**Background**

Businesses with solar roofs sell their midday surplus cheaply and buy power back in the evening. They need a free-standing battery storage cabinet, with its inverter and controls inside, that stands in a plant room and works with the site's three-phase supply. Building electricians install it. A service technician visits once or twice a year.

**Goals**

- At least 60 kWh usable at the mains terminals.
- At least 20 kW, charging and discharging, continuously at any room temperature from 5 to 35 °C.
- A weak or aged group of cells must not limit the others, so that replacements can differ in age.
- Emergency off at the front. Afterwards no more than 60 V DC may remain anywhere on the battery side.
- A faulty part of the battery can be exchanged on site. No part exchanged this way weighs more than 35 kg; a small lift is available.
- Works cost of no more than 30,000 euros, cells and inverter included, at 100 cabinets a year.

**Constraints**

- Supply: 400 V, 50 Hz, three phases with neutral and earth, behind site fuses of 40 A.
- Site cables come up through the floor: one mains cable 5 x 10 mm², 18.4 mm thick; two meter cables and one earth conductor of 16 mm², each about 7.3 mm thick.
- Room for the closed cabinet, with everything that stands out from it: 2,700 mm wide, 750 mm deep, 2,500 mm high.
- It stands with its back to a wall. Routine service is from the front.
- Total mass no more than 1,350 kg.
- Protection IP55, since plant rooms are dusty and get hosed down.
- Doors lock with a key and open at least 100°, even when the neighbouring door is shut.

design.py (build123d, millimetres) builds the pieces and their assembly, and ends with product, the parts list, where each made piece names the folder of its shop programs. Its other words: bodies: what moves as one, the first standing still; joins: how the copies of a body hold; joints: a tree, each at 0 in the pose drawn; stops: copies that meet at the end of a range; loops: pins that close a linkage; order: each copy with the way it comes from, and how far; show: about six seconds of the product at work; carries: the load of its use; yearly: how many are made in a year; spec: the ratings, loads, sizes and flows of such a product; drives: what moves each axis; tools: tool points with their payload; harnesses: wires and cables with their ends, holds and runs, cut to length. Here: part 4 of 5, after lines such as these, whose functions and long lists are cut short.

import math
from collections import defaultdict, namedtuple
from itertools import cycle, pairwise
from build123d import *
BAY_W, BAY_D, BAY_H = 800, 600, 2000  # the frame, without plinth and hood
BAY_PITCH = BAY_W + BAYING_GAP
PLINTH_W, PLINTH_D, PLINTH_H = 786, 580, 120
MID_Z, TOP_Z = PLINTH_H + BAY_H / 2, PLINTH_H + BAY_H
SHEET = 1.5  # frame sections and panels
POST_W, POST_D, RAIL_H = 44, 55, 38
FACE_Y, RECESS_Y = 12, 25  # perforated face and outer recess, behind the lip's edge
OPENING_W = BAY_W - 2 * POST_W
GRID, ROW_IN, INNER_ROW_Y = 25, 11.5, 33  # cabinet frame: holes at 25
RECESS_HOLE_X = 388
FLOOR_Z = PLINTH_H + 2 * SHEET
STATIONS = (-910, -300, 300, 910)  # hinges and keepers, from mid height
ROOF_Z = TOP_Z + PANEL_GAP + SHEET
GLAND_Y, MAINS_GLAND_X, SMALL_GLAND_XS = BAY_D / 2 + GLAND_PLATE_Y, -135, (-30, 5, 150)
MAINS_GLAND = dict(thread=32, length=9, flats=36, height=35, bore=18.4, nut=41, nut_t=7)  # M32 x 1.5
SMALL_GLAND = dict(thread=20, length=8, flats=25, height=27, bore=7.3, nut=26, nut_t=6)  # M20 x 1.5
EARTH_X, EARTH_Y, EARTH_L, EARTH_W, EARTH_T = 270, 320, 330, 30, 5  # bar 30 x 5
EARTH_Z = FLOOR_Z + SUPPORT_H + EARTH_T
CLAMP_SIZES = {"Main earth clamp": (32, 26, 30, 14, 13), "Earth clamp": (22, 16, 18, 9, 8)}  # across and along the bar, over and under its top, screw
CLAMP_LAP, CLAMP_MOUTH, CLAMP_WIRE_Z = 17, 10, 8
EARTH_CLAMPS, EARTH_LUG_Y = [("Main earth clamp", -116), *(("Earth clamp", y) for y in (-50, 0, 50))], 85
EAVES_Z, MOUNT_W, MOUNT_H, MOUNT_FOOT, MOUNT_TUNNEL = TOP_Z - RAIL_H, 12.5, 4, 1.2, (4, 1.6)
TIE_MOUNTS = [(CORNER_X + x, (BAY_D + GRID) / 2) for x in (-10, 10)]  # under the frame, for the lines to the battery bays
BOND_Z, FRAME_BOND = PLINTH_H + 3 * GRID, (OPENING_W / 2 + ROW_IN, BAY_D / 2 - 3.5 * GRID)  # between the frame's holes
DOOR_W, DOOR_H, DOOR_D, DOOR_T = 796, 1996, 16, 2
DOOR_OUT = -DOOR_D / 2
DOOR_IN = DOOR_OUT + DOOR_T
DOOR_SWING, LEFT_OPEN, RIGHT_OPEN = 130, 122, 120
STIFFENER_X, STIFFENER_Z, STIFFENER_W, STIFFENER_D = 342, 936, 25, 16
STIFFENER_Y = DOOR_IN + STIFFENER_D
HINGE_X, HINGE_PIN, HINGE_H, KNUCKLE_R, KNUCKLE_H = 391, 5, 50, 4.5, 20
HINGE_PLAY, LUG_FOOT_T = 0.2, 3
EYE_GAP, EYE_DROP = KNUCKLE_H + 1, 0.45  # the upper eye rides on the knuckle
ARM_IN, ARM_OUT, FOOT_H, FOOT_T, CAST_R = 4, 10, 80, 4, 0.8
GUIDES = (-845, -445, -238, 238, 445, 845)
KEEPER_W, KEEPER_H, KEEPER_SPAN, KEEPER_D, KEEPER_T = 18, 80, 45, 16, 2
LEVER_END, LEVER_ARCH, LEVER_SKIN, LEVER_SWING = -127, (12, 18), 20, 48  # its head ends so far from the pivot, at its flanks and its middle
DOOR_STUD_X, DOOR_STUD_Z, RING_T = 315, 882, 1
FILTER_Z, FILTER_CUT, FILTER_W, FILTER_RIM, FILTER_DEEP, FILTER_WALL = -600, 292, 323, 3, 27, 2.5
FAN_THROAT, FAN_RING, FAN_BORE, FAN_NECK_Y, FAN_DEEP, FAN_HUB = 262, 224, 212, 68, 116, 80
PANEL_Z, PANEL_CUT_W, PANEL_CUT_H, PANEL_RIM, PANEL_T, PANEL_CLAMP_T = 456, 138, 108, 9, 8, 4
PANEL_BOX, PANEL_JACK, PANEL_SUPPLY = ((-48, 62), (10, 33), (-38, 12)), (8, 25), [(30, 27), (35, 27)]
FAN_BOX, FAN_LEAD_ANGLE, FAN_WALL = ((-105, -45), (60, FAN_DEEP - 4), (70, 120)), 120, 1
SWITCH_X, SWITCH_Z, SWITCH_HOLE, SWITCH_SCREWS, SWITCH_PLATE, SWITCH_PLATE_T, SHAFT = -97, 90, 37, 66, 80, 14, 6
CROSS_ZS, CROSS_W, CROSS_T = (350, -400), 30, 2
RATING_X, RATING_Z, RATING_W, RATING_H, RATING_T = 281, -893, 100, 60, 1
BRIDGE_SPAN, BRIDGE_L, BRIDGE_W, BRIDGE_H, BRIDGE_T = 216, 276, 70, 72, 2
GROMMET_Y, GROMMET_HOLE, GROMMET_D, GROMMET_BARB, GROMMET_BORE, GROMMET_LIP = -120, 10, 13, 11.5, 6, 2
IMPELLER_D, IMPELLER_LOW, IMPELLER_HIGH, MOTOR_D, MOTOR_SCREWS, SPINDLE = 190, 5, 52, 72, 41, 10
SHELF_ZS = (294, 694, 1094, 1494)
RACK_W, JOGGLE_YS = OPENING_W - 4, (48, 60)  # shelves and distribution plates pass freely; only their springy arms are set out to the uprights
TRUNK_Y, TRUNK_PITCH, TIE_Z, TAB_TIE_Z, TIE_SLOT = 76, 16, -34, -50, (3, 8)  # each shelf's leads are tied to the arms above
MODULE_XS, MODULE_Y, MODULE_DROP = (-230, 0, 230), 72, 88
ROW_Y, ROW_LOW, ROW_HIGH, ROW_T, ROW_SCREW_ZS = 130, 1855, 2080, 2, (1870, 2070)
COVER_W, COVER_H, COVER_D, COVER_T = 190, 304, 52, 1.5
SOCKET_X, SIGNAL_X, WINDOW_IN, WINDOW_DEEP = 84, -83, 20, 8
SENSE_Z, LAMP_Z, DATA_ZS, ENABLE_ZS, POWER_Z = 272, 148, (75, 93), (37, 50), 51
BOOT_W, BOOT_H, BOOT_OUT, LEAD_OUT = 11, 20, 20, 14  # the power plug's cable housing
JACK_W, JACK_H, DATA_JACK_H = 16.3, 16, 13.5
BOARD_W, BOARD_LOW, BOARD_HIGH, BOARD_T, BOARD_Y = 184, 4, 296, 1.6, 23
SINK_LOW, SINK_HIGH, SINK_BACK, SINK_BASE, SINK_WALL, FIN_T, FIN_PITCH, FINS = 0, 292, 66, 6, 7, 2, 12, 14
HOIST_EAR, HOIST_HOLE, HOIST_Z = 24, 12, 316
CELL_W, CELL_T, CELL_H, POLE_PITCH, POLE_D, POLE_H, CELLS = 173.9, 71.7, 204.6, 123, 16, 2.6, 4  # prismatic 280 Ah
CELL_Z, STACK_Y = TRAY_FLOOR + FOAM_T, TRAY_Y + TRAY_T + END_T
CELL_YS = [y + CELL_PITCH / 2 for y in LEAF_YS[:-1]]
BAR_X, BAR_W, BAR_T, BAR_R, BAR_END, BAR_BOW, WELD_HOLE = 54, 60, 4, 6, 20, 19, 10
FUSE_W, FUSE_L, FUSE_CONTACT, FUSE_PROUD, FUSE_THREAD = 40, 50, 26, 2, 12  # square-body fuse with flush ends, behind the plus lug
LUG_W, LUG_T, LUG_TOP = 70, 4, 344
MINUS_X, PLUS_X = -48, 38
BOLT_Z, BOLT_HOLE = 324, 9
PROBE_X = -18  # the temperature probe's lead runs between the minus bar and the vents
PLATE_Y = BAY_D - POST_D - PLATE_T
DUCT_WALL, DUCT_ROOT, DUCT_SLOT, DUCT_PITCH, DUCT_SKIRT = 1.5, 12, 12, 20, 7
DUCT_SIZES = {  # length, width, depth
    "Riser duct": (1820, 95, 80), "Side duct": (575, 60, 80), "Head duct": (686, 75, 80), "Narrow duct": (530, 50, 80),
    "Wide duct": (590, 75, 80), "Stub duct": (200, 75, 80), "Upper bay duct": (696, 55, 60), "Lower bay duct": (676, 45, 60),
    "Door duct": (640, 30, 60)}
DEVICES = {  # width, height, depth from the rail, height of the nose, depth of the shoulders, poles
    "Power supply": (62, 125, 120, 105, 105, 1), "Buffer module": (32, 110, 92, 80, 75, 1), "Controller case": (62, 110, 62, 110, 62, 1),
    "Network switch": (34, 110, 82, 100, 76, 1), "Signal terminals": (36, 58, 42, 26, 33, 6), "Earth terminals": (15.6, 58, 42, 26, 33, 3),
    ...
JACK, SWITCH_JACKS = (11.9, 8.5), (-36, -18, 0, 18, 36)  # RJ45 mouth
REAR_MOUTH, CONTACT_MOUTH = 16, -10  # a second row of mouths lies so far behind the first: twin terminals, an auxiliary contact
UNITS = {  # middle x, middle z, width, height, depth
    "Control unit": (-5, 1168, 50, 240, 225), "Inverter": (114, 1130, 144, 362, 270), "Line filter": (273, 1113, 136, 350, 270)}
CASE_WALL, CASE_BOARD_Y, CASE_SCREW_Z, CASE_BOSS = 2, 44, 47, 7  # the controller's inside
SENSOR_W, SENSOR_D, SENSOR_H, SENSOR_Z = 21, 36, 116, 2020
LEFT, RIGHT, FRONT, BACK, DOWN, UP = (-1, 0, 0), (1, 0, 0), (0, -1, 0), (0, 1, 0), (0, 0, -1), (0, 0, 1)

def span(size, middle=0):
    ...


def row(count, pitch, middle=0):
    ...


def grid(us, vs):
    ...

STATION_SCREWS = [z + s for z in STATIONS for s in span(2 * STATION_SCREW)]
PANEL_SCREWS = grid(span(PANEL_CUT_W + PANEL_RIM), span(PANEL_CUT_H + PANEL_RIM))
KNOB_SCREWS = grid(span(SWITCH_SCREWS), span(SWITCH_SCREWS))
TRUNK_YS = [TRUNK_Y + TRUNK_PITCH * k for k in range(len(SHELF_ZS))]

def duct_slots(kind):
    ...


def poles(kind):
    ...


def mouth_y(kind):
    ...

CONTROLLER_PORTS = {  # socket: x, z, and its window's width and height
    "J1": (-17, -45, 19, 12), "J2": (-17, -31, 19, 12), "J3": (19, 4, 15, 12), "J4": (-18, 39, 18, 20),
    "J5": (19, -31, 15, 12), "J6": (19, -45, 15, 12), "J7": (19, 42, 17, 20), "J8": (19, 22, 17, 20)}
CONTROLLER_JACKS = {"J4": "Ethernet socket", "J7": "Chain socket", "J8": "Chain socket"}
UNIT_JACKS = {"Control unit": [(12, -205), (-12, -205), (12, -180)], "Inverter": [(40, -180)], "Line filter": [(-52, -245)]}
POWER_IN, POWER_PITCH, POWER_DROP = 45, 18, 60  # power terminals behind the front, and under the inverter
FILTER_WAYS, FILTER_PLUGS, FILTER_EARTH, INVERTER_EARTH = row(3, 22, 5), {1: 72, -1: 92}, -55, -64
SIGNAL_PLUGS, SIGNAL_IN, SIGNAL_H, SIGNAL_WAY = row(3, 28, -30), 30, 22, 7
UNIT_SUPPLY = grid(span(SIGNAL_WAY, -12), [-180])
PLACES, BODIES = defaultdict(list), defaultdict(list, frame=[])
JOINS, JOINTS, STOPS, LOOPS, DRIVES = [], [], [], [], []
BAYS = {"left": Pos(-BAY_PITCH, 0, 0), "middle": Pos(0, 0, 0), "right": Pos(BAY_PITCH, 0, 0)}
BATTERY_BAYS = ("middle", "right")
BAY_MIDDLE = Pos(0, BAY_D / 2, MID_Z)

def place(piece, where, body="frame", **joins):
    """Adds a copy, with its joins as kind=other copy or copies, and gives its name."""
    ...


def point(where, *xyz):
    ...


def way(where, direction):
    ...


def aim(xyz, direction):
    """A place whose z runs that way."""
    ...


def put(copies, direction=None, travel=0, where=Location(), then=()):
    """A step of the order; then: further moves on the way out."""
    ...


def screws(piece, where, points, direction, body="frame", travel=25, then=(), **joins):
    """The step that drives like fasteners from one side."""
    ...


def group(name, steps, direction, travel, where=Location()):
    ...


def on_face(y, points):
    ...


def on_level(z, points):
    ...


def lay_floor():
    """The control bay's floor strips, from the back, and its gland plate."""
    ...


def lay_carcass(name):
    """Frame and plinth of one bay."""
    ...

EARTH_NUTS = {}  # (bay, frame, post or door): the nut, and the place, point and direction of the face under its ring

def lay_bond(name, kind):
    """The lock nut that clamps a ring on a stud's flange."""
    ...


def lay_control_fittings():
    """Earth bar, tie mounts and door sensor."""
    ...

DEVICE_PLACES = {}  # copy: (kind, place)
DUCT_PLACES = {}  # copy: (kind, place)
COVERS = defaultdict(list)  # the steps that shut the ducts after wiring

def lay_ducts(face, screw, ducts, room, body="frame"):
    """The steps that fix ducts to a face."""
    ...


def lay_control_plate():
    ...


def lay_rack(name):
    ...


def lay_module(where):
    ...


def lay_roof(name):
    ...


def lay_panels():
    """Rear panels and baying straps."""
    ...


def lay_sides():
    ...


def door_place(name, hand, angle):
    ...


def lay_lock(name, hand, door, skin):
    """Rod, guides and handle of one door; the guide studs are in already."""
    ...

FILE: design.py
def lay_control_door(door, skin):
    """Fan, touch panel, switch knob and ducts."""
    body, outside = "left door", door * Pos(0, DOOR_OUT, 0)
    fan, panel, knob = outside * Pos(0, 0, FILTER_Z), outside * Pos(0, 0, PANEL_Z), outside * Pos(SWITCH_X, 0, SWITCH_Z)
    motor = [place("Door fan motor", fan, body), place("Door fan rotor", fan, "door fan")]
    unit = [place("Door fan housing", fan, body, snap=skin), *(place("Door fan " + part, fan, body) for part in ("mat", "guard")), *motor]
    handle = [place("Knob plate", knob, body), place("Switch knob", knob, "switch knob"), place("Knob coupling", knob, "switch knob")]
    JOINTS.extend([
        {"name": "door fan", "type": "hinge", "on": body, "moves": "door fan", "at": point(fan, 0, FAN_DEEP - 20, 0), "axis": way(door, BACK)},
        {"name": "switch knob", "type": "hinge", "on": body, "moves": "switch knob", "at": point(knob, 0, 0, 0), "axis": way(door, FRONT), "range": [0, 90], "holds_by": handle[:2]}])
    DRIVES.append({"joint": "door fan", "by": motor, "rated": 0.12, "peak": 0.2, "speed": 16200, "brake": False})
    return [put(unit, FRONT, 140, door),
            put(place("Touch panel", panel, body), FRONT, 50, door), put(place("Panel clamp", panel, body), BACK, 50, door),
            screws("Case screw", panel, on_face(DOOR_T + PANEL_CLAMP_T, PANEL_SCREWS), BACK, body),
            put(handle, FRONT, 40, door), screws("Case screw", knob, on_face(DOOR_T, KNOB_SCREWS), BACK, body),
            put([place("Cross rail", door * Pos(0, STIFFENER_Y, z), body) for z in CROSS_ZS], BACK, 20, door),
            screws("Frame screw", door, on_face(STIFFENER_Y + CROSS_T, grid(span(2 * STIFFENER_X), CROSS_ZS)), BACK, body),
            *lay_ducts(door * Pos(0, STIFFENER_Y + CROSS_T, 0) * Rot(0, 0, 180), "Sheet screw", [("Door duct", 0, z, False) for z in CROSS_ZS], "door", body)]


def lay_door(name, hand, angle):
    """hand: 1 hinged on the left, -1 on the right; angle: how far it stands open."""
    body, shut, door = f"{name} door", door_place(name, hand, 0), door_place(name, hand, angle)
    flip, hinge, recess = Rot(0, 0 if hand > 0 else 180, 0), -hand * HINGE_X, hand * RECESS_HOLE_X
    arms = [place("Hinge arm", shut * Pos(hinge, 0, z) * flip) for z in STATIONS]
    keepers = [place("Keeper", shut * Pos(recess, RECESS_Y, z)) for z in STATIONS]
    frame = [put(arms + keepers, FRONT, 40),
             screws("Frame screw", shut, [(x, RECESS_Y - t, z) for x, t in ((-recess, FOOT_T), (recess, KEEPER_T)) for z in STATION_SCREWS], FRONT, travel=50),
             lay_bond(name, "post")]
    skin = place(f"{name.title()} door", door, body)
    JOINTS.append({"name": body, "type": "hinge", "on": "frame", "moves": body, "at": point(shut, hinge, 0, STATIONS[2]), "axis": [0, 0, -hand],
                   "range": [-angle, DOOR_SWING - angle], "after": {f"{name} handle": LEVER_SWING}, "holds_by": "hand"})
    STOPS.append({"joint": body, "at": DOOR_SWING - angle, "between": [skin, arms[2]]})
    welded = [*(place("Door stile", door * Pos(x, DOOR_IN, 0), body, weld=skin) for x in span(2 * STIFFENER_X)),  # TIG stitches
              *(place("Door rail", door * Pos(0, DOOR_IN, z) * Rot(0, 90, 0), body, weld=skin) for z in span(2 * STIFFENER_Z))]
    lugs = [place("Hinge lug", door * Pos(hinge, 0, z - EYE_DROP) * flip, body, weld=skin) for z in STATIONS]  # TIG, cold; a jig holds their eyes in line
    studs = [place(piece, door * aim((x, DOOR_OUT, z), BACK), body, press=skin)
             for piece, x, zs in (("Guide stud", recess, GUIDES), ("Earth stud", -hand * DOOR_STUD_X, span(2 * DOOR_STUD_Z))) for z in zs]
    steps = [put(skin), put(lugs, BACK, 30, door), put(welded, BACK, 30, door), put(studs, FRONT, 30, door), put(place("Door seal", door, body, glue=skin), BACK, 30, door),
             screws("Earth nut", door * Pos(-hand * DOOR_STUD_X, DOOR_IN, -DOOR_STUD_Z) * Rot(0, 30, 0), [(0, RING_T, 0)], BACK, body), *lay_lock(name, hand, door, skin)]
    EARTH_NUTS[name, "door"] = (f"Earth nut-{len(PLACES['Earth nut'])}", door, (-hand * DOOR_STUD_X, DOOR_IN, -DOOR_STUD_Z), BACK)
    if name in BATTERY_BAYS:
        inlet = door * Pos(0, DOOR_OUT, FILTER_Z)
        steps.append(put([place("Filter housing", inlet, body, snap=skin), place("Filter mat", inlet, body)], FRONT, 50, door))
    else:
        steps += lay_control_door(door, skin)
    if name == "middle":
        steps.append(put(place("Rating plate", door * Pos(RATING_X, DOOR_OUT, RATING_Z), body, glue=skin), FRONT, 10))
    pins = [place("Hinge pin", shut * Pos(hinge, 0, z - EYE_DROP + HINGE_H / 2), body, rests=lug) for z, lug in zip(STATIONS, lugs)]
    out = [[hand * 9, -5, 0], [hand * 30, -40, 0]] if angle else [[0, 14, 0], [-26, 0, 0], [0, -50, 0]]
    return [*frame, {"group": body, "steps": steps}, put("@" + body, (-hand, 0, 0) if angle else FRONT, 60), {"put": pins, "path": [[0, 0, HINGE_H + HINGE_PLAY], *out]}]


DOORS = (("middle", 1, 0), ("left", 1, LEFT_OPEN), ("right", -1, RIGHT_OPEN))
MODULES = [BAYS[name] * Pos(x, MODULE_Y, z - MODULE_DROP) for name in BATTERY_BAYS for z in SHELF_ZS for x in MODULE_XS]
ORDER = [*lay_carcass("left"), *lay_floor(), *lay_control_plate(), *lay_control_fittings()]
for bay_name in BATTERY_BAYS:
    ORDER.append(put(place("Baying gasket", BAYS[bay_name] * BAY_MIDDLE * Pos(-BAY_PITCH / 2, 0, 0), glue=f"Upright-{len(PLACES['Upright'])}"), RIGHT, 30))
    ORDER += group(f"{bay_name} bay", lay_carcass(bay_name), RIGHT, 50)
ORDER += [step for bay_name in BATTERY_BAYS for step in lay_rack(bay_name)]
ORDER += lay_panels()
ORDER += [step for bay_name in BAYS for step in lay_roof(bay_name)]
ORDER += [step for module in MODULES for step in lay_module(module)]
ORDER += COVERS["racks"] + [step for door_of_bay in DOORS for step in lay_door(*door_of_bay)]
ORDER += COVERS["plate"] + COVERS["door"] + lay_sides()

# ================================================================ wiring
# Grid, 400 V 35 A, from the site's fuses of 40 A: 5x10 cable, main terminals, main switch, contactor, line terminals, line breaker 40 A, line filter, inverter.
# In the ducts the main path is 16 mm2 (45 A bunched); its short links in free air and its taps are 10 mm2 (40 A).
# Bus, 650 V 37 A: inverter, bus terminals, fuses of 25 A and 6 mm2 through each bay, fuses of 8 A to each shelf, a 3x1.5 lead to each module.
# Cells, 3.2 V, 310 A and 400 A when empty: plus bar, fuse of 500 A, converter, minus bar.
# 230 V, 6 A a circuit, tapped ahead of the contactor, behind the residual breaker: power supply; service socket; fans, the roof fans over their thermostats.
# 24 V, 10 A, from the power supply: one breaker for inverter and control unit; the buffer and another for controller, network switch and touch panel.
# The controller feeds the door sensor, and each bay's modules over an enable chain of 2.2 A (they take 0.13 A each) beside their CAN chain.
# Emergency off: the main switch's auxiliary contact breaks RUN, which feeds the contactor's coil and both enable wires.
# Each enable wire passes the early-break contacts of its bay's four shelf fuse holders to the coil of a relay, whose contact enables that bay's chain:
# opening a holder stops the bay's converters before its fuses lift.
# Earth: earth bar to site earth, each frame and the main earth terminals, and on to inverter, filter and both distribution plates; a braid to each door.
# Rail earth terminals take it from their rail; roofs, sides and rear panels from their screws, on seats that are left bare.
WIRE_D = {0.5: 1.7, 0.75: 2.3, 1: 2.5, 1.5: 3, 2.5: 3.7, 6: 4.8, 10: 6.1, 16: 7.3}  # by section
PATCH_D, FLEX_D, LEAD_D, SENSOR_CABLE_D = 4.5, 5.7, 7.1, 5.2
STIFF = {"ferrule": 5, "screw": 2, "ring M6": 11, "RJ45": 22}  # from an end's mouth to where its wire is free
BRAID_L = 290
PLUG_H = 17.5  # a plugged terminal over its board
LEAD_Y, ENABLE_Y, DATA_Y = MODULE_Y - LEAD_OUT, 46, 30  # the loops hang in three layers between modules and door
LEAD_DROOPS, ENABLE_DROOP, DATA_DROOP = (165, 255, 320), 165, 150
LEAD_EXIT = way(Rot(0, 30, 0), DOWN)
TRUNK_X, SILL_Z = 12 - RACK_W / 2, PLINTH_H + RAIL_H + 4
FEED_R, FEED_Z, FEED_TIES = 8.5, PLINTH_H + RAIL_H - 6, (-237.5, -37.5, 237.5)  # the modules' feeds, tied through the lower rails' windows
POST_TIES, HINGE_LOOPS = (725, 475, 225, 0, -250, -475), (225, -475)  # of the control door's cables, from mid height
PLATE, CONTROL_BAY, CONTROL_DOOR = BAYS["left"] * Pos(0, PLATE_Y, 0), BAYS["left"], door_place("left", 1, LEFT_OPEN)
FIELD, TAP_WAYS, METER_WAYS = "Field terminals-1", (1, 2, 3), (17, 18, 19)
CHAIN_WAYS = {1: (5, 7, 9), 2: (11, 13, 15)}  # 24 V, 0 V and enable from the controller; each bay's chain leaves by the next ways
RISER, HEAD, PHASES, EARTH = "Riser duct-1", "Head duct-1", "L1 L2 L3", "green-yellow"

Stop = namedtuple("Stop", "name words root lead duct pin", defaults=((), None, 1))  # an end or a hold; the wire is free from root on; lead: its way to its duct
HARNESSES = []
LANES = cycle(grid((-22, -52, -37, -67), (-12, 0, 12)))  # depth and offset of the wires in a duct, in turn


def points(where, *places):
    return [point(where, *xyz) for xyz in places]


def local(where, xyz):
    return (where.inverse() * Pos(*xyz)).position


def clamped(value, low, high):
    return min(max(value, low), high)


def eased(*corners):
    """Points of the smooth curve that these corners span, without its ends."""
    corners = [Vector(*xyz) for xyz in corners]
    for _ in range(2 * (len(corners) > 2)):
        inner = [a + (b - a) * share for a, b in pairwise(corners[1:-1]) for share in (0.25, 0.75)]
        corners = [corners[0], (corners[0] + corners[1]) / 2, *inner, (corners[-2] + corners[-1]) / 2, corners[-1]]
    return [[round(v, 1) for v in xyz] for xyz in corners[1:-1]]


def length_of(path):
    return sum(math.dist(p, q) for p, q in pairwise(path))


def heading(start, goal):
    return [round(v, 4) for v in (Vector(*goal) - Vector(*start)).normalized()]


def nearest_slot(duct, xyz):
    kind, where = DUCT_PLACES[duct]
    x = local(where, xyz).X
    return min(duct_slots(kind), key=lambda slot: abs(slot - x)) - x


def end(copy, by, where, xyz, out, duct=None, tag="", **words):
    root = point(where, *(Vector(*xyz) + Vector(*out) * STIFF.get(by, 0)))
    return Stop(f"{copy} {tag}".strip(), {"on": copy, "by": by, "at": point(where, *xyz), "out": way(where, out), **words}, root, duct=duct)


def plug(board, reference, root, lead=(), duct=None, keyed="coding keys"):
    return Stop(f"{board} {reference}", {"board": board, "ref": reference, "out": FRONT, "keyed": keyed}, root, lead, duct)


def hold(where, xyz, along, **words):
    at = point(where, *xyz)
    return Stop("hold " + " ".join(f"{v:.0f}" for v in at), {**words, "at": at, "along": way(where, along)}, at)


def stripped(name, at, along):
    """Where a cable's jacket ends, and its cores go on as wires."""
    return Stop(name, {"by": "strip", "at": at, "along": along}, at)


def mouths(side, copy, numbers, behind=0):
    """Ferrules in a rail device's upper or lower terminals; each leads to the duct on that side."""
    kind, where = DEVICE_PLACES[copy]
    y, z = mouth_y(kind) + behind, side * DEVICES[kind][1] / 2
    beside = {duct: local(at, where.position) for duct, (_, at) in DUCT_PLACES.items() if way(at, RIGHT) == list(RIGHT)}
    duct = min((name for name, v in beside.items() if side * v.Z < 0 and abs(v.X) < BAY_W / 2), key=lambda name: abs(beside[name].Z), default=None)
    return [end(copy, "ferrule", where, (x, y, z), (0, 0, side), duct, f"{'rear' if behind > 0 else 'contact' if behind else 'top' if side > 0 else 'bottom'} {k}")
            for k, x in enumerate(poles(kind), 1) if k in numbers]


def top(copy, *numbers, behind=0):
    return mouths(1, copy, numbers or [1], behind)


def bottom(copy, *numbers, behind=0):
    return mouths(-1, copy, numbers or [1], behind)


def each(side, kind, *copies):
    return [side(f"{kind}-{k}")[0] for k in copies]


def gathered(*ferrules):
    """The end of a cable whose cores fan out to these ferrules."""
    def middle(places):
        return [round(sum(values) / len(places), 2) for values in zip(*places)]

    first, pins = ferrules[0], {str(k): stop.words["at"] for k, stop in enumerate(ferrules, 1)}
    return first._replace(words={**first.words, "at": middle(pins.values()), "pins": pins}, root=middle([stop.root for stop in ferrules]))


def ahead(stop, reach):
    """The point so far along the wire from an end or a hold."""
    return [a + reach * b for a, b in zip(stop.root, stop.words.get("exit") or stop.words.get("out") or stop.words["along"])]


def entry(stop, d, onward):
    """From an end through the nearest slot of its duct, as far in as the point that comes next."""
    if not stop.duct:
        return list(stop.lead)
    (kind, where), last = DUCT_PLACES[stop.duct], [stop.root, *stop.lead][-1]
    (x, y, z), (_, width, depth) = local(where, last), DUCT_SIZES[kind]
    slot, play, room = x + nearest_slot(stop.duct, last), max(0, (DUCT_SLOT - d) / 2 - 0.7), width / 2 - 2 * DUCT_WALL - d / 2
    u, v = clamped(x, slot - play, slot + play), clamped(y, DUCT_SKIRT + d - depth, -DUCT_ROOT - d)
    wall = math.copysign(width / 2 + clamped(abs(z) - width / 2 - 10 * d, d / 3, 6 * d), z)
    jog = [(x, y, z + (wall - z) / 3), (u, v, wall)] if math.dist((u, v), (x, y)) > 0.1 else []
    return [*stop.lead, *points(where, *jog, (u, v, clamped(local(where, onward).Z, -room, room)))]


def turning(duct, y, offset, thick=False):
    """The corner at which a wire turns from a duct into the riser, in line with a slot. Thick wires keep to the duct's middle."""
    stem, trunk = (RISER, HEAD) if duct == HEAD else (duct, RISER)
    where, near = DUCT_PLACES[trunk][1], point(DUCT_PLACES[stem][1], 0, 0, 0 if thick or stem.startswith("Narrow") else offset)
    return point(where, local(where, near).X + nearest_slot(trunk, near), y, offset)


def course(a, b, d, via):
    """All points and holds between two ends. Without via the wire takes their ducts, and the riser between them."""
    if via is None:
        lane = next(LANES)
        via = [turning(stop.duct, *lane, d >= WIRE_D[10]) for stop in (a, b) if a.duct != b.duct]
    inner = [p for p in via if isinstance(p, list)] or [DUCT_PLACES[a.duct or RISER][1].position]
    there, back = entry(a, d, inner[0]), entry(b, d, inner[-1])
    if a.duct and not via and math.dist(there[-1], back[-1]) < 6 * d:  # straight across one duct
        for half in (there, back):
            half[-1][2] += math.copysign(2.5 * d, half[0][2] - half[-1][2])
    return [*there, *via, *reversed(back)]


def duct_of(path):
    """The duct that holds most of a run, if one does."""
    for duct, (kind, where) in DUCT_PLACES.items():
        (length, width, depth), corners = DUCT_SIZES[kind], [local(where, p) for p in path]
        inside = [(clamped(p.X, *span(length)), clamped(p.Z, *span(width)), abs(p.X) < length / 2 and abs(p.Z) < width / 2 and -depth < p.Y < 0) for p in corners]
        if sum(math.dist(p[:2], q[:2]) for p, q in pairwise(inside) if p[2] or q[2]) > 0.53 * length_of(path):
            return {"in": duct}
    return {}


def harness(name, after):
    HARNESSES.append({"name": name, "after": after, "ends": {}, "holds": {}, "runs": [], "wires": [], "cables": []})


def lay(a, b, d=0, via=None, springy=False, **words):
    """Adds the runs from a to b to the last harness, dressed along their points. Outside the ducts, a springy one hangs in the curve that they span."""
    now, start, stretch = HARNESSES[-1], a, []
    for stop in (*course(a, b, d, via), b):
        if not isinstance(stop, Stop):
            stretch.append(stop)
            continue
        for known in (start, stop):
            now["holds" if known.name.startswith("hold") else "ends"][known.name] = known.words
        path = [start.root, *stretch, stop.root]
        if springy and not (start.duct or stop.duct):
            curve = eased(*path)
            now["runs"].append({"via": [start.name, math.ceil(length_of([start.root, *curve, stop.root])), *curve, stop.name], **words})
        else:
            now["runs"].append({"via": [start.name, 0, *stretch, stop.name], "dressed": True, **duct_of(path), **words})
        start, stretch = stop, []


def core(net, a, b, section, colour, amps=0):
    HARNESSES[-1]["wires"].append([net, f"{a.name}.{a.pin}", f"{b.name}.{b.pin}", f"{section} mm2 {colour}", amps])


def wires(nets, starts, ends, section, colour, amps=0, via=None, **words):
    for net, a, b in zip(nets.split(), starts, ends):
        lay(a, b, WIRE_D[section], via, **words)
        core(net, a, b, section, colour, amps)


def bundle(nets, a, b, section, colour, amps, **words):
    """Wires from pin to pin, side by side."""
    lay(a, b, 2.4 * WIRE_D[section], **words)
    for pin, net in enumerate(nets.split(), 1):
        core(net, a._replace(pin=pin), b._replace(pin=pin), section, colour, amps)


def jacket(kind, d, a, b, cores=(), amps=0, pins=range(1, 6)):
    """cores: net and colour, on those pins of a, and on b's from 1 on."""
    listing = [[net, str(pin), str(k), colour, amps * (net not in ("N", "PE"))] for k, (pin, (net, colour)) in enumerate(zip(pins, cores), 1)]
    HARNESSES[-1]["cables"].append({"kind": kind, "d": d, "from": a.name, "to": b.name, **({"cores": listing} if cores else {})})


def cable(name, after, kind, d, a, b, via=None, cores=(), amps=0, springy=True):
    harness(name, after)
    lay(a, b, d, via, springy)
    jacket(kind, d, a, b, cores, amps)


MAINS_CORES = [("L1", "brown"), ("L2", "black"), ("L3", "grey"), ("N", "blue"), ("PE", EARTH)]
FAN_CORES, BUS_CORES = [("FAN_L", "brown"), ("AUX_N", "blue"), ("PE", EARTH)], [("DC+", "brown"), ("DC-", "blue"), ("PE", EARTH)]
CHAIN_CORES = [("+24V", "brown"), ("GND", "blue"), ("ENABLE", "black")]
CONTROLLER, NETWORK_SWITCH = (DEVICE_PLACES[copy][1] for copy in ("Controller case-1", "Network switch-1"))
CONTROLLER_FACE, CONTROLLER_FRONT = -CASE_BOARD_Y - BOARD_T, -DEVICES["Controller case"][2] - 18
UNIT_PLACES = {kind: PLATE * Pos(x, 0, z) for kind, (x, z, *_) in UNITS.items()}
OVER_DUCT, OVER_UNITS, UNDER_UNITS = 1442, 1320, 835  # the heights at which wires cross from the inverter group to its ducts
PLATE_IN, MODULES_IN = "@control plate", f"@module {len(MODULES)}"


def controller_plug(reference, aside):
    """Its wires pass down before the lid, so far to the side, and back under the case."""
    (x, z, *_), under, duct = CONTROLLER_PORTS[reference], -DEVICES["Controller case"][1] / 2 - 14, "Narrow duct-1"
    slot = x + aside + nearest_slot(duct, point(CONTROLLER, x + aside, 0, 0))
    root, *lead = points(CONTROLLER, (x, CONTROLLER_FACE - PLUG_H, z), (x, CONTROLLER_FRONT, z), (x + aside, CONTROLLER_FRONT, under), (slot, -CASE_BOARD_Y, under))
    return plug("Controller board-1", reference, root, lead, duct)


def controller_jack(reference):
    x, z, *_ = CONTROLLER_PORTS[reference]
    return end(f"{CONTROLLER_JACKS[reference]}-1", "RJ45", CONTROLLER, (x, CONTROLLER_FACE - JACK_H, z), FRONT, tag=reference, row=RIGHT)


def switch_jack(number):
    return end("Network switch-1", "RJ45", NETWORK_SWITCH, (0, -DEVICES["Network switch"][2], SWITCH_JACKS[number - 1]), FRONT, tag=f"port {number}", row=RIGHT)


def to_head(jack, x):
    """The same end, with a loop from its socket back to the head duct's slot at that x."""
    u, y, z = local(PLATE, ahead(jack, 28))
    return jack._replace(lead=points(PLATE, (u, y, z), (x, y, 1968), (x, -60, 1968)), duct=HEAD)

def unit_jack(kind, number):
    return end(f"{kind}-1", "RJ45", UNIT_PLACES[kind], (*UNIT_JACKS[kind][number - 1], UNITS[kind][3] / 2), UP, tag=f"port {number}", row=RIGHT)


def unit_ferrules(copy, kind, places, out, tag):
    return [end(copy, "ferrule", UNIT_PLACES[kind], xyz, out, tag=f"{tag} {k}") for k, xyz in enumerate(places, 1)]


def led_back(stops, z, duct, aside=0, fall=0):
    """The same ends, led back to a duct, which they reach at that height."""
    def lead(x, y, _):
        slot = x + aside + nearest_slot(duct, point(PLATE, x + aside, y, z))
        return points(PLATE, (x, y, z + fall), (slot, -64, z))
    return [stop._replace(lead=lead(*local(PLATE, stop.words["at"])), duct=duct) for stop in stops]


def arch(a, b, rise):
    """The corners of a loop between two ends that face the same way."""
    step = (Vector(*b.root) - Vector(*a.root)).dot(Vector(*a.words["out"]))
    return [ahead(a, rise + max(step, 0)), ahead(b, rise + max(-step, 0))]


def wire_power():
    (_, _, _, inverter_h, deep), filter_h = UNITS["Inverter"], UNITS["Line filter"][3]
    inverter = unit_ferrules("Inverter terminals-1", "Inverter", [(x, POWER_IN - deep, -inverter_h / 2 - POWER_DROP) for x in row(6, POWER_PITCH)], DOWN, "way")
    line, load = (unit_ferrules("Line filter-1", "Line filter", [(x, POWER_IN - deep, side * (filter_h / 2 + high)) for x in FILTER_WAYS], (0, 0, side), tag)
                  for (side, high), tag in zip(FILTER_PLUGS.items(), ("line", "load")))
    filter_earth = unit_ferrules("Line filter-1", "Line filter", [(FILTER_EARTH, POWER_IN - deep, -filter_h / 2)], DOWN, "earth")
    case_earth = unit_ferrules("Inverter-1", "Inverter", [(INVERTER_EARTH, POWER_IN - deep, -inverter_h / 2)], DOWN, "earth")
    harness("Mains wires", PLATE_IN)
    wires(PHASES, top("Grid terminals-1", 1, 2, 3), top("Main switch-1", 1, 2, 3), 16, "orange", 35)  # live with the switch off
    for net, a, b in zip(PHASES.split(), bottom("Main switch-1", 1, 2, 3), top("Contactor-1", 1, 2, 3)):  # in front of the stub duct
        stub = DUCT_PLACES["Stub duct-1"][1]
        wires(net, [a._replace(duct=None)], [b._replace(duct=None)], 10, "black", 35, [ahead(a, 12), *(point(stub, local(stub, s.root).X, -86, z) for s, z in ((a, 40), (b, -40))), ahead(b, 12)], cover="sleeve")
    wires(PHASES, bottom("Contactor-1", 1, 2, 3), top("Line terminals-1", 1, 3, 5), 16, "black", 35)
    wires(PHASES, top("Line terminals-1", 2, 4, 6), bottom("Line breaker-1", 1, 2, 3), 16, "black", 35)
    wires(PHASES, top("Line breaker-1", 1, 2, 3), led_back(line, OVER_DUCT, "Wide duct-1", -30), 16, "black", 35)
    for net, a, b, droop in zip(PHASES.split(), load, reversed(inverter), row(3, 10, 62)):
        wires(net, [a], [b], 10, "black", 35, arch(a, b, droop), springy=True, cover="sleeve")
    wires("N", top("Grid neutral terminal-1"), top("Neutral terminals-1"), 10, "blue", 6)
    (x, y, z), (u, _, _) = ahead(inverter[0], 35), filter_earth[0].root  # behind the plugs
    wires("PE", inverter, filter_earth, 10, EARTH, via=[[x, y, z], [x, y + 70, z], [u, y + 70, z], [u, y, z]])
    wires("PE", led_back(case_earth, UNDER_UNITS, "Wide duct-2", -100, fall=80), top("Main earth terminals-1"), 10, EARTH)
    harness("Bus wires", PLATE_IN)
    wires("DC+ DC-", led_back(inverter[1:3], UNDER_UNITS, "Wide duct-2"), bottom("Bus terminals-1", 2, 3), 16, "black", 37)
    for k in (1, 2):
        wires("DC+ DC-", top("Bus terminals-1", k, k + 2), bottom(f"Bay fuse holder-{k}", 1, 2), 10, "black", 19)


def wire_auxiliaries():
    harness("Auxiliary wires", PLATE_IN)
    wires(PHASES, top("Contactor-1", 1, 2, 3, behind=REAR_MOUTH), top("Triple breaker-1", 1, 2, 3), 10, "black", 6)
    wires(PHASES, bottom("Triple breaker-1", 1, 2, 3), top("Residual breaker-1", 1, 2, 3), 1.5, "black", 6)
    wires("N", top("Neutral terminals-1", 2), top("Residual breaker-1", 4), 10, "blue", 6)
    wires(PHASES, bottom("Residual breaker-1", 1, 2, 3), each(bottom, "Single breaker", 1, 2, 3), 1.5, "black", 6)
    wires("SUPPLY_L SOCKET_L FAN_L", each(top, "Single breaker", 1, 2, 3), bottom("Power supply-1") + bottom("Service socket-1") + bottom("Signal terminals-2"), 1.5, "black", 6)
    wires("AUX_N AUX_N AUX_N", bottom("Signal terminals-2", 4, 5, 6), bottom("Residual breaker-1", 4) + bottom("Power supply-1", 2) + bottom("Service socket-1", 2), 1.5, "blue", 6)
    wires("PE PE PE", bottom("Earth terminals-1", 1, 2, 3), bottom("Power supply-1", 3) + bottom("Service socket-1", 3) + top("Earth terminals-2"), 1.5, EARTH)
    wires(PHASES, bottom("Line terminals-1", 1, 3, 5), top("Triple breaker-2", 1, 2, 3), 10, "black", 0.1)  # the meter's voltage taps
    wires(PHASES, bottom("Triple breaker-2", 1, 2, 3), top(FIELD, *TAP_WAYS), 1.5, "orange", 0.1)


def wire_control():
    _, _, _, high, deep = UNITS["Inverter"]
    feed, onward = (unit_ferrules("Inverter-1", "Inverter", [(x + u, SIGNAL_IN - deep, high / 2 + SIGNAL_H) for u in span(SIGNAL_WAY)], UP, tag)
                    for x, tag in zip(SIGNAL_PLUGS[1::-1], ("in", "out")))
    unit = unit_ferrules("Control unit-1", "Control unit", on_level(UNITS["Control unit"][3] / 2, UNIT_SUPPLY), UP, "in")
    supply = [controller_plug("J1", aside)._replace(pin=pin) for pin, aside in enumerate(row(4, 3), 1)]
    harness("Control wires", PLATE_IN)
    wires("+24V GND", top("Power supply-1", 1, 3), top("Buffer module-1", 1, 2), 1.5, "dark blue", 6)
    wires("+24V GND", bottom("Buffer module-1", 1, 2), top("Single breaker-4") + top("Supply terminals-1", 6), 1.5, "dark blue", 6)
    wires("+24V +24V", bottom("Single breaker-4") + top("Power supply-1", 2), bottom("Supply terminals-1") + top("Single breaker-5"), 1.5, "dark blue", 6)
    wires("+24V GND", bottom("Single breaker-5") + bottom("Supply terminals-1", 6), led_back(feed, OVER_UNITS, "Wide duct-1", fall=40), 0.75, "dark blue", 3)
    for net, a, b in zip(("+24V", "GND"), onward, unit):
        wires(net, [a], [b], 0.75, "dark blue", 1, arch(a, b, 20), springy=True)
    wires("+24V GND RUN COIL", supply, top("Supply terminals-1", 2, 7) + top("Contactor-1", 4) + bottom("Contactor-1", 4), 0.75, "dark blue", 4.6)
    wires("+24V GND", top("Supply terminals-1", 4, 9), bottom("Network switch-1", 1, 2), 0.75, "dark blue", 0.2)
    wires("+24V GND", top("Supply terminals-1", 5, 10), bottom("Signal terminals-1", 5, 6), 0.75, "dark blue", 0.3)
    wires("+24V RUN", bottom("Supply terminals-1", 3) + bottom("Main switch-1", 4), top("Main switch-1", 4) + top("Signal terminals-1", 4), 0.75, "dark blue", 0.2)
    bundle("+24V GND DOOR RUN", controller_plug("J2", 17), gathered(*bottom("Signal terminals-1", 1, 2, 3, 4)), 0.75, "dark blue", 0.2)
    bundle("METER_A METER_B GND", controller_plug("J3", -12), gathered(*top(FIELD, *METER_WAYS)), 0.5, "white", 0, cover="twisted")
    for k, (reference, aside) in enumerate((("J5", 14), ("J6", 0)), 1):
        (plus, minus, enable), (contact, coil) = CHAIN_WAYS[k], (top("Enable relays-1", 2 * k - 1, 2 * k, behind=tier) for tier in (0, REAR_MOUTH))
        bundle("+24V GND ENABLE", controller_plug(reference, aside), gathered(*top(FIELD, plus, minus, enable)), 0.75, "dark blue", 2.2)
        wires("+24V GND ENABLE", top(FIELD, plus, minus, enable + 1, behind=REAR_MOUTH), (contact[0], coil[0], contact[1]), 0.75, "dark blue", 0.05)
    cable("Controller link", PLATE_IN, "Cat5e patch cable, grey", PATCH_D, controller_jack("J4"), switch_jack(2), arch(controller_jack("J4"), switch_jack(2), 55))
    cable("Inverter link", PLATE_IN, "Cat5e patch cable, green", PATCH_D, to_head(switch_jack(4), -210), *led_back([unit_jack("Control unit", 2)], OVER_UNITS, "Wide duct-1", fall=25))
    for number, kind, rise in ((3, "Inverter", 60), (1, "Line filter", 195)):
        a, b = unit_jack("Control unit", number), unit_jack(kind, 1)
        cable(f"{kind} data lead", PLATE_IN, "Cat5e patch cable, white", PATCH_D, a, b, arch(a, b, rise))


def from_site(gland, x):
    """The open end under the floor, and the gland that grips the cable."""
    at = point(CONTROL_BAY, x, GLAND_Y, PLINTH_H / 4)
    return Stop(f"site at {gland}", {"by": "open", "at": at, "out": UP}, at), hold(CONTROL_BAY, (x, GLAND_Y, FLOOR_Z + 15), UP, by=gland)


def wire_site():
    (site, gland), (knee, at) = from_site("Mains gland-1", MAINS_GLAND_X), points(CONTROL_BAY, (MAINS_GLAND_X, GLAND_Y, 245), (MAINS_GLAND_X - 50, 370, 215))
    strip = stripped("strip", at, heading(knee, at))
    cable("Mains cable", "Earth screw-1", "5x10 cable, black", MAINS_GLAND["bore"], site, strip, [gland, knee], MAINS_CORES, 35)
    for pin, ((net, colour), b) in enumerate(zip(MAINS_CORES, bottom("Grid terminals-1", 1, 2, 3) + bottom("Grid neutral terminal-1") + bottom("Main earth terminals-1")), 1):
        way_up = eased(ahead(strip, 10), ahead(strip, 50), ahead(b, 120 if net == "PE" else 85), b.root)  # the earth core has the most slack
        wires(net, [strip._replace(pin=pin)], [b], 10, colour, 35 * (net in PHASES.split()), way_up)
    taps, meter = bottom(FIELD, *TAP_WAYS) + bottom("Earth terminals-2", 3), bottom(FIELD, *METER_WAYS)
    for k, (name, kind, section, ferrules, cores) in enumerate((
            ("Meter voltage cable", "4x1 cable, light grey", 1, taps, MAINS_CORES[:3] + MAINS_CORES[4:]),
            ("Meter data cable", "3x0.75 screened cable, light grey", 0.75, meter, [("METER_A", "white"), ("METER_B", "brown"), ("GND", "black")])), 1):
        site, gland = from_site(f"Small gland-{k}", SMALL_GLAND_XS[k - 1])
        *bow, at = points(CONTROL_BAY, (14 * k - 140, 200, 210), (14 * k - 145, 310, 290 - 12 * k), (14 * k - 95, 400, 285 - 12 * k))
        strip = stripped("strip", at, heading(bow[-1], at))
        cable(name, "Earth screw-1", kind, SMALL_GLAND["bore"], site, strip, [gland, ahead(gland, 60), *bow], cores, 0.1)
        for pin, ((net, colour), b) in enumerate(zip(cores, ferrules), 1):
            wires(net, [strip._replace(pin=pin)], [b], section, colour, 0.1 * (net != "PE"), eased(ahead(strip, 5), ahead(strip, 30), ahead(b, 80 if net == "PE" else 45), b.root))


def wire_earth():
    def clamp(number, out):
        kind, y = EARTH_CLAMPS[number]
        x = EARTH_X - EARTH_W / 2 + CLAMP_LAP - CLAMP_SIZES[kind][0] * (out == LEFT)
        return end(f"{kind}-{max(number, 1)}", "ferrule", CONTROL_BAY, (x, EARTH_Y + y, EARTH_Z + CLAMP_WIRE_Z), out)

    def stud(name, kind, out):
        nut, where, at, axis = EARTH_NUTS[name, kind]
        return end(nut, "ring M6", where, at, out, row=way(where, axis))

    harness("Earth wires", EARTH_NUTS["right", "frame"][0])
    site, gland = from_site("Small gland-3", SMALL_GLAND_XS[2])
    first, duct = clamp(0, LEFT), "Wide duct-3"
    wires("PE", [site], [first], 16, EARTH, via=[gland, *eased(ahead(gland, 15), ahead(gland, 60), ahead(first, 45), first.root)])
    last = end("Earth screw-1", "ring M6", CONTROL_BAY, (EARTH_X, EARTH_Y + EARTH_LUG_Y, EARTH_Z), BACK, row=UP)
    rise = [last.root[0] + nearest_slot(duct, last.root) + DUCT_PITCH, PLATE_Y - 40, last.root[2] + 14]
    wires("PE", top("Main earth terminals-1", 2), [last._replace(lead=[rise], duct=duct)], 16, EARTH)
    left, middle, right = (stud(name, "frame", BACK if name in BATTERY_BAYS else LEFT) for name in BAYS)
    ties = [hold(Pos(), (x, EARTH_Y, SILL_Z), RIGHT, tie=f"Depth rail-{rail}") for rail, x in enumerate(span(2 * FRAME_BOND[0]), 5)]
    for a, b, via in ((clamp(3, LEFT), left, [point(CONTROL_BAY, EARTH_X - 100, EARTH_Y - 50, SILL_Z + 15), ahead(left, 100)]),  # back under the bar
                      (clamp(1, RIGHT), middle, [ahead(middle, 45)]),
                      (clamp(2, RIGHT), right, [ahead(ties[0], -80), *ties, [right.root[0], EARTH_Y, SILL_Z]])):
        wires("PE", [a], [b], 16, EARTH, via=[ahead(a, 45), *via], springy=True)
    for k, (name, hand, angle) in enumerate(DOORS):
        door, z = door_place(name, hand, angle), 110 - DOOR_STUD_Z
        a, b = stud(name, "post", UP), stud(name, "door", UP)
        harness(f"{name.title()} door strap", a.words["on"])
        wires("PE", [a], [b], 10, "grey flex, bare tinned braid", via=[point(BAYS[name], -hand * 340, 25, MID_Z + z), point(door, -hand * 290, 20, z)], springy=True)
        HARNESSES[-1]["runs"][0]["via"][1] = BRAID_L


def over_hinge(post, z):
    """Lays the loop from a tie on the upright to one on the door's stile, and gives that one."""
    low = post.root[2] - 160
    stile = hold(CONTROL_DOOR, (8 - STIFFENER_X, STIFFENER_Y + 6, z), UP, tie="Door stile-3")
    lay(post, stile, via=[[post.root[0] + 25, post.root[1] - 10, low], point(CONTROL_DOOR, 8 - STIFFENER_X, STIFFENER_Y + 25, low - MID_Z)], springy=True)
    return stile


def wire_door():
    """From the head duct's left end along the frame, tied through its windows, and over the hinges into the door's ducts."""
    outside, across = CONTROL_DOOR * Pos(0, DOOR_OUT, 0), way(CONTROL_DOOR, RIGHT)
    x, eaves, panel = FEED_R - OPENING_W / 2, EAVES_Z + 6, outside * Pos(0, 0, PANEL_Z)

    def panel_end(by, u, y, rise, aside, tag):
        """Its cable bows over the panel's top, and down its free side to the duct."""
        stop = end("Touch panel-1", by, panel, (u, y, PANEL_BOX[2][1]), UP, "Door duct-1", tag, row=across)
        return stop._replace(lead=eased(stop.root, *points(panel, (u, y, rise), (aside, y + 16, rise), (aside, y + 16, -rise / 2))))

    rail = [hold(CONTROL_BAY, (x, y, eaves), FRONT, tie="Depth rail-4") for y in (BAY_D / 2, BAY_D / 4)]
    post = {z: hold(CONTROL_BAY, (x - 4 * (z < HINGE_LOOPS[0]), POST_D - 8, MID_Z + z + GRID / 2), DOWN, tie="Upright channel-1") for z in POST_TIES}
    *upper, lowest = post.values()
    harness("Door cables", "Hinge pin-8")
    lay(rail[0], lowest, via=[rail[1], *points(CONTROL_BAY, (x, POST_D + 40, eaves), (x, POST_D - 8, eaves - 50)), *upper])
    panel_stile, fan_stile = (over_hinge(post[z], z) for z in HINGE_LOOPS)
    fan = end("Door fan housing-1", "screw", outside, (FAN_BOX[0][0] + 15, FAN_BOX[1][0] + 6, FILTER_Z + FAN_BOX[2][1]), UP, "Door duct-2", row=across, pitch=5)
    fan_feed, panel_feed = gathered(*top("Signal terminals-2", 1, 4), *top("Earth terminals-1")), gathered(*top("Signal terminals-1", 5, 6))
    supply, port = gathered(*(panel_end("ferrule", *at, 90, 110, "supply") for at in PANEL_SUPPLY)), panel_end("RJ45", *PANEL_JACK, 108, 130, "port")
    for k, (kind, d, a, stile, b, lane, cores, amps) in enumerate((
            ("Cat5e patch cable, light grey", PATCH_D, to_head(switch_jack(5), -190), panel_stile, port, CROSS_ZS[0] - 8, (), 0),
            ("2x0.75 cable, light grey", FLEX_D, panel_feed, panel_stile, supply, CROSS_ZS[0] - 8, CHAIN_CORES[:2], 0.3),
            ("3x0.75 cable, light grey", FLEX_D, fan_feed, fan_stile, fan, CROSS_ZS[1] + 8, FAN_CORES, 0.4))):
        y = PLATE_Y - 60 + 7 * k
        lay(a, rail[0], d, [*points(CONTROL_BAY, (x + 55, y, 2040), (x, y, 2040)), ahead(rail[0], -120)])
        lay(stile, b, d, [ahead(stile, 25), point(CONTROL_DOOR, -STIFFENER_X, 32 + 6 * k, lane)])
        jacket(kind, d, a, b, cores, amps)


def wire_door_sensor():
    sensor = end("Door sensor-1", "lead", CONTROL_BAY, ((OPENING_W - SENSOR_W) / 2, INNER_ROW_Y + SENSOR_D / 2, SENSOR_Z), BACK)
    inputs = gathered(*top("Signal terminals-1", 1, 2, 3))._replace(duct=None)
    (x, y, z), tie = ahead(inputs, 35), hold(CONTROL_BAY, (OPENING_W / 2 - 4, BAY_D / 3, EAVES_Z + ROW_IN), FRONT, tie="Depth rail-3")
    bow = [[x, y, z], [x - 35, y - 80, z], [x + 10, y - 110, EAVES_Z], [x + 150, y - 210, TOP_Z - 10], ahead(tie, -80)]
    harness("Door sensor cable", "Door sensor-1")
    lay(inputs, tie, via=eased(inputs.root, *bow, tie.root))
    lay(tie, sensor, via=[ahead(tie, 40), ahead(sensor, 40)])
    jacket("3x0.5 cable, light grey", SENSOR_CABLE_D, inputs, sensor, [("+24V", "brown"), ("GND", "blue"), ("DOOR", "black")], 0.02)


def to_bay(n, side, d, z):
    """From the head duct's right end, tied on that side of the nth mount, to the open end of the middle bay's duct at that height."""
    x, y = TIE_MOUNTS[n - 1][0] + 4.3 * side, 12 * (n + side) - 60
    tie = hold(CONTROL_BAY, (x, TIE_MOUNTS[n - 1][1], EAVES_Z - MOUNT_H - d / 2), FRONT, tie=f"Tie mount-{n}")
    return [*points(PLATE, (300, y, 2056), (x, y, 2056)), ahead(tie, -70), tie, ahead(tie, 70),
            *points(CONTROL_BAY, (x, ROW_Y + 70 + y, z), (x, ROW_Y + 10 + y, z)), [-OPENING_W / 2 + 10, ROW_Y + 10 + y, z]]


def wire_distribution(n, name):
    """Feeder, fuse wires, fan circuit and enable loop of the nth battery bay."""
    bay, title = BAYS[name], name.title()
    fuse, inlet = gathered(*top(f"Bay fuse holder-{n}", 1, 2)), gathered(*top(f"Bay terminals-{n}", 4, 6))
    harness(f"{title} bay feeder", MODULES_IN)
    bundle("DC+ DC-", fuse._replace(lead=[ahead(fuse, 110)], duct=HEAD), inlet, 6, "black", 19, via=to_bay(n, -1, 11, 2068), cover="sleeve")
    (earth,), lane = top("Earth terminals-2", n + 1), (-30 - 8 * n, 20)
    wires("PE", [earth], top(f"Earth terminals-{len(SHELF_ZS) * (n - 1) + 3}"), 2.5, EARTH, via=[turning(earth.duct, *lane), turning(HEAD, *lane), *to_bay(n, -1, 11, 2058)])
    harness(f"{title} bay fuse wires", f"@{name} distribution")
    for k in range(1, len(SHELF_ZS) + 1):
        shelf = len(SHELF_ZS) * (n - 1) + k
        wires("DC+ DC-", bottom(f"Bay terminals-{n}", k, k + 4), bottom(f"Shelf fuse holder-{shelf}", 1, 2), 6, "black", 4.8)
        wires("DC+ DC-", top(f"Shelf fuse holder-{shelf}", 1, 2), top(f"Shelf terminals-{shelf}", 2, 5), 2.5, "black", 4.8)
    contacts = [stop for k in range(len(SHELF_ZS)) for stop in bottom(f"Shelf fuse holder-{len(SHELF_ZS) * (n - 1) + k + 1}", 1, 2, behind=CONTACT_MOUTH)]
    wires("ENABLE ENABLE ENABLE", contacts[1::2], contacts[2::2], 0.75, "1000 V dark blue", 0.05)
    wires("FAN_L FAN_ON", top(f"Fan terminals-{n}") + bottom(f"Fan terminals-{n}", 2), top(f"Thermostat-{n}") + bottom(f"Thermostat-{n}", 2), 0.75, "grey", 0.3)
    feed, onward = gathered(*top("Signal terminals-2", n + 1, n + 4), *top("Earth terminals-1", n + 1)), to_bay(n, 1, 8, 1870)
    cable(f"{title} bay fan feed", MODULES_IN, "3x0.75 cable, grey", FLEX_D, feed, gathered(*bottom(f"Fan terminals-{n}", 1, 3, 4)), onward, FAN_CORES, 0.3)
    harness(f"{title} bay enable loop", MODULES_IN)
    for a, b in zip(top(FIELD, CHAIN_WAYS[n][-1], behind=REAR_MOUTH) + top("Enable relays-1", 2 * n, behind=REAR_MOUTH), (contacts[0], contacts[-1])):
        wires("ENABLE", [a], [b], 0.75, "1000 V dark blue", 0.05, [turning(a.duct, -14 - 4 * n, -24), turning(HEAD, -14 - 4 * n, -24), *onward])
    roof, z = bay * Pos(0, BAY_D / 2, ROOF_Z), (IMPELLER_HIGH + BRIDGE_H) / 2 + 2
    grommet = hold(roof, (0, GROMMET_Y, -SHEET / 2), UP, by=f"Grommet-{n}")
    via = [*points(bay, (150, ROW_Y - 30, 2065), (10, ROW_Y - 30, 2045), (10, ROW_Y - 30, ROOF_Z - 32)), ahead(grommet, -32), grommet, ahead(grommet, 25), ahead(grommet, z + 4), point(roof, 0, GROMMET_Y + 45, z + 3)]
    cable(f"{title} roof fan cable", f"@{name} roof fan", "3x0.75 cable, black", FLEX_D, gathered(*top(f"Fan terminals-{n}", 2, 3, 4)),
          end(f"Roof fan motor-{n}", "lead", roof, (0, -MOTOR_D / 2, z), FRONT), via, [("FAN_ON", "brown"), *FAN_CORES[1:]], 0.3)


def wire_shelf(n, name, tier):
    """The three leads of one shelf, counted from the top: they droop to the left, and rise tied to the shelves' arms."""
    bay, count, y = BAYS[name], len(SHELF_ZS), TRUNK_YS[tier]
    shelf, fuses, z = count * n - tier, count * (n - 1) + tier + 1, SHELF_ZS[-1 - tier] + TIE_Z
    ties = [hold(bay, (TRUNK_X, y, at + TIE_Z), UP, tie=f"Shelf-{k}") for k, at in enumerate(SHELF_ZS[-1 - tier:], shelf)]
    fork = hold(bay, (TRUNK_X, y, ROW_LOW + TAB_TIE_Z), UP, tie=f"Distribution plate-{n}")
    harness(f"{name.title()} shelf {tier + 1} leads", f"@{name} distribution")  # tied in the empty rack, plugged once the modules are in
    lay(ties[0], fork, via=ties[1:], springy=True, cover="braid")
    for k, (x, droop) in enumerate(zip(MODULE_XS, LEAD_DROOPS)):
        number, left = len(MODULE_XS) * (shelf - 1) + k + 1, x + SOCKET_X
        a = end(f"Converter board-{number}", "pluggable 5.08 5", MODULES[number - 1], (SOCKET_X, -LEAD_OUT, POWER_Z - BOOT_H / 2), FRONT,
                tag="J6", drawn=f"Power socket-{number}", row=DOWN, exit=LEAD_EXIT, keyed="labels", after=MODULES_IN)
        ferrules = bottom(f"Shelf terminals-{fuses}", k + 1, k + 4) + bottom(f"Earth terminals-{fuses + 2}", k + 1)
        quarter, lane, layer = (left - TRUNK_X) / 4, ROW_Y - 53 + 4 * (3 * tier + k), 1870 + 5 * (k % 2)
        strip = stripped(f"strip {k + 1}", [ferrules[0].root[0] - 22, lane, layer], RIGHT)
        sag = points(bay, (left - quarter, LEAD_Y, z - droop), (TRUNK_X + quarter, LEAD_Y, z - droop), (TRUNK_X + 4, LEAD_Y, z - 100), (TRUNK_X, y, z - 40))
        if z - droop < SILL_Z:  # the lowest lie under their modules, clear of the heat sinks
            sag = points(bay, (left - 55, LEAD_Y, SILL_Z + 10), (left - 105, y, SILL_Z), (TRUNK_X + 70, y, SILL_Z - 5), (TRUNK_X, y, SILL_Z - 15))
        lay(a, ties[0], via=[ahead(a, 40), *sag], springy=True)
        lay(fork, strip, LEAD_D, points(bay, *on_level(layer, [(TRUNK_X, y), (TRUNK_X + 70, lane)])))
        jacket("3x1.5 cable 1000 V, black", LEAD_D, a, strip, BUS_CORES, 1.6, pins=(1, 3, 5))
        for pin, ((net, colour), b) in enumerate(zip(BUS_CORES, ferrules), 1):
            wires(net, [strip._replace(pin=pin)], [b], 1.5, "1000 V " + colour, 1.6 * (net != "PE"), [ahead(strip, 6)])


def wire_sense(number):
    """One pair reads the voltage on the bars, ahead of the fuse; the other ends in a moulded NTC bead that is glued to a middle cell's lid."""
    module, lid = MODULES[number - 1], CELL_Z + CELL_H + 1.2
    a, fork = plug(f"Converter board-{number}", "J1", point(module, SIGNAL_X, BOARD_Y - PLUG_H, SENSE_Z)), hold(module, (-12, -4, COVER_H + 8), (0.6, 0, 0.8))
    harness(f"Sense pair {number}", f"Pole guard-{number}")
    lay(a, fork, via=eased(a.root, *points(module, (SIGNAL_X, -8, SENSE_Z), (-30, -4, COVER_H - 16)), fork.root)[1:], cover="twisted")
    for copy, x, y, pin, net, colour in ((f"Minus bar-{number}", MINUS_X, BOARD_Y + BAR_T, 2, "SENSE_N", "blue"),
                                         (f"Plus bar-{number}", PLUS_X, BOARD_Y + FUSE_L + BAR_T, 1, "SENSE_P", "red")):
        b = end(copy, "weld", module, (x, y + 1, LUG_TOP - 6), UP)  # by a nickel tab
        lay(fork, b, via=eased(fork.root, ahead(fork, 14), *points(module, (-4, BOARD_Y - 6, LUG_TOP + 18), (x, y + 1, LUG_TOP + 20)), b.root))
        core(net, a._replace(pin=pin), b, 0.5, colour)
    tape, glue = (hold(module, (PROBE_X, CELL_YS[k], lid), BACK, by=by, on=f"Cell-{CELLS * (number - 1) + k + 1}") for k, by in enumerate(("tape", "glue")))
    probe = end(glue.words["on"], "mould", module, (PROBE_X, CELL_YS[1] + 25, lid), FRONT, tag="NTC probe 10k")
    between_lugs = points(module, (-4, BOARD_Y + 10, BOLT_Z), (PROBE_X, SINK_BACK - 10, HOIST_Z))
    lay(fork, probe, via=[*eased(fork.root, ahead(fork, 14), *between_lugs, ahead(tape, -30), tape.root), tape, glue], cover="twisted")
    for pin, net in enumerate(("CELL_HEAT", "GND"), 1):
        core(net, a._replace(pin=pin + 2), probe._replace(pin=pin), 0.14, "white PTFE")


def chain_end(number, side, data):
    """A module's lower (0) or upper (1) socket."""
    module = MODULES[number - 1]
    if data:
        return plug(f"Converter board-{number}", f"J{2 + side}", point(module, SIGNAL_X, BOARD_Y - DATA_JACK_H - STIFF["RJ45"], DATA_ZS[side]), keyed="labels")
    return plug(f"Converter board-{number}", f"J{4 + side}", point(module, SIGNAL_X, BOARD_Y - PLUG_H, ENABLE_ZS[side]))


def bent_toward(stop, goal):
    """The corners of the bend that turns a module's lead from its plug toward a point in its layer, short of the door."""
    corner = Vector(stop.root[0], goal[1], stop.root[2])
    onward = Vector(*goal) - corner
    return [list(corner), list(corner + onward * min(60 / onward.length, 0.5))]
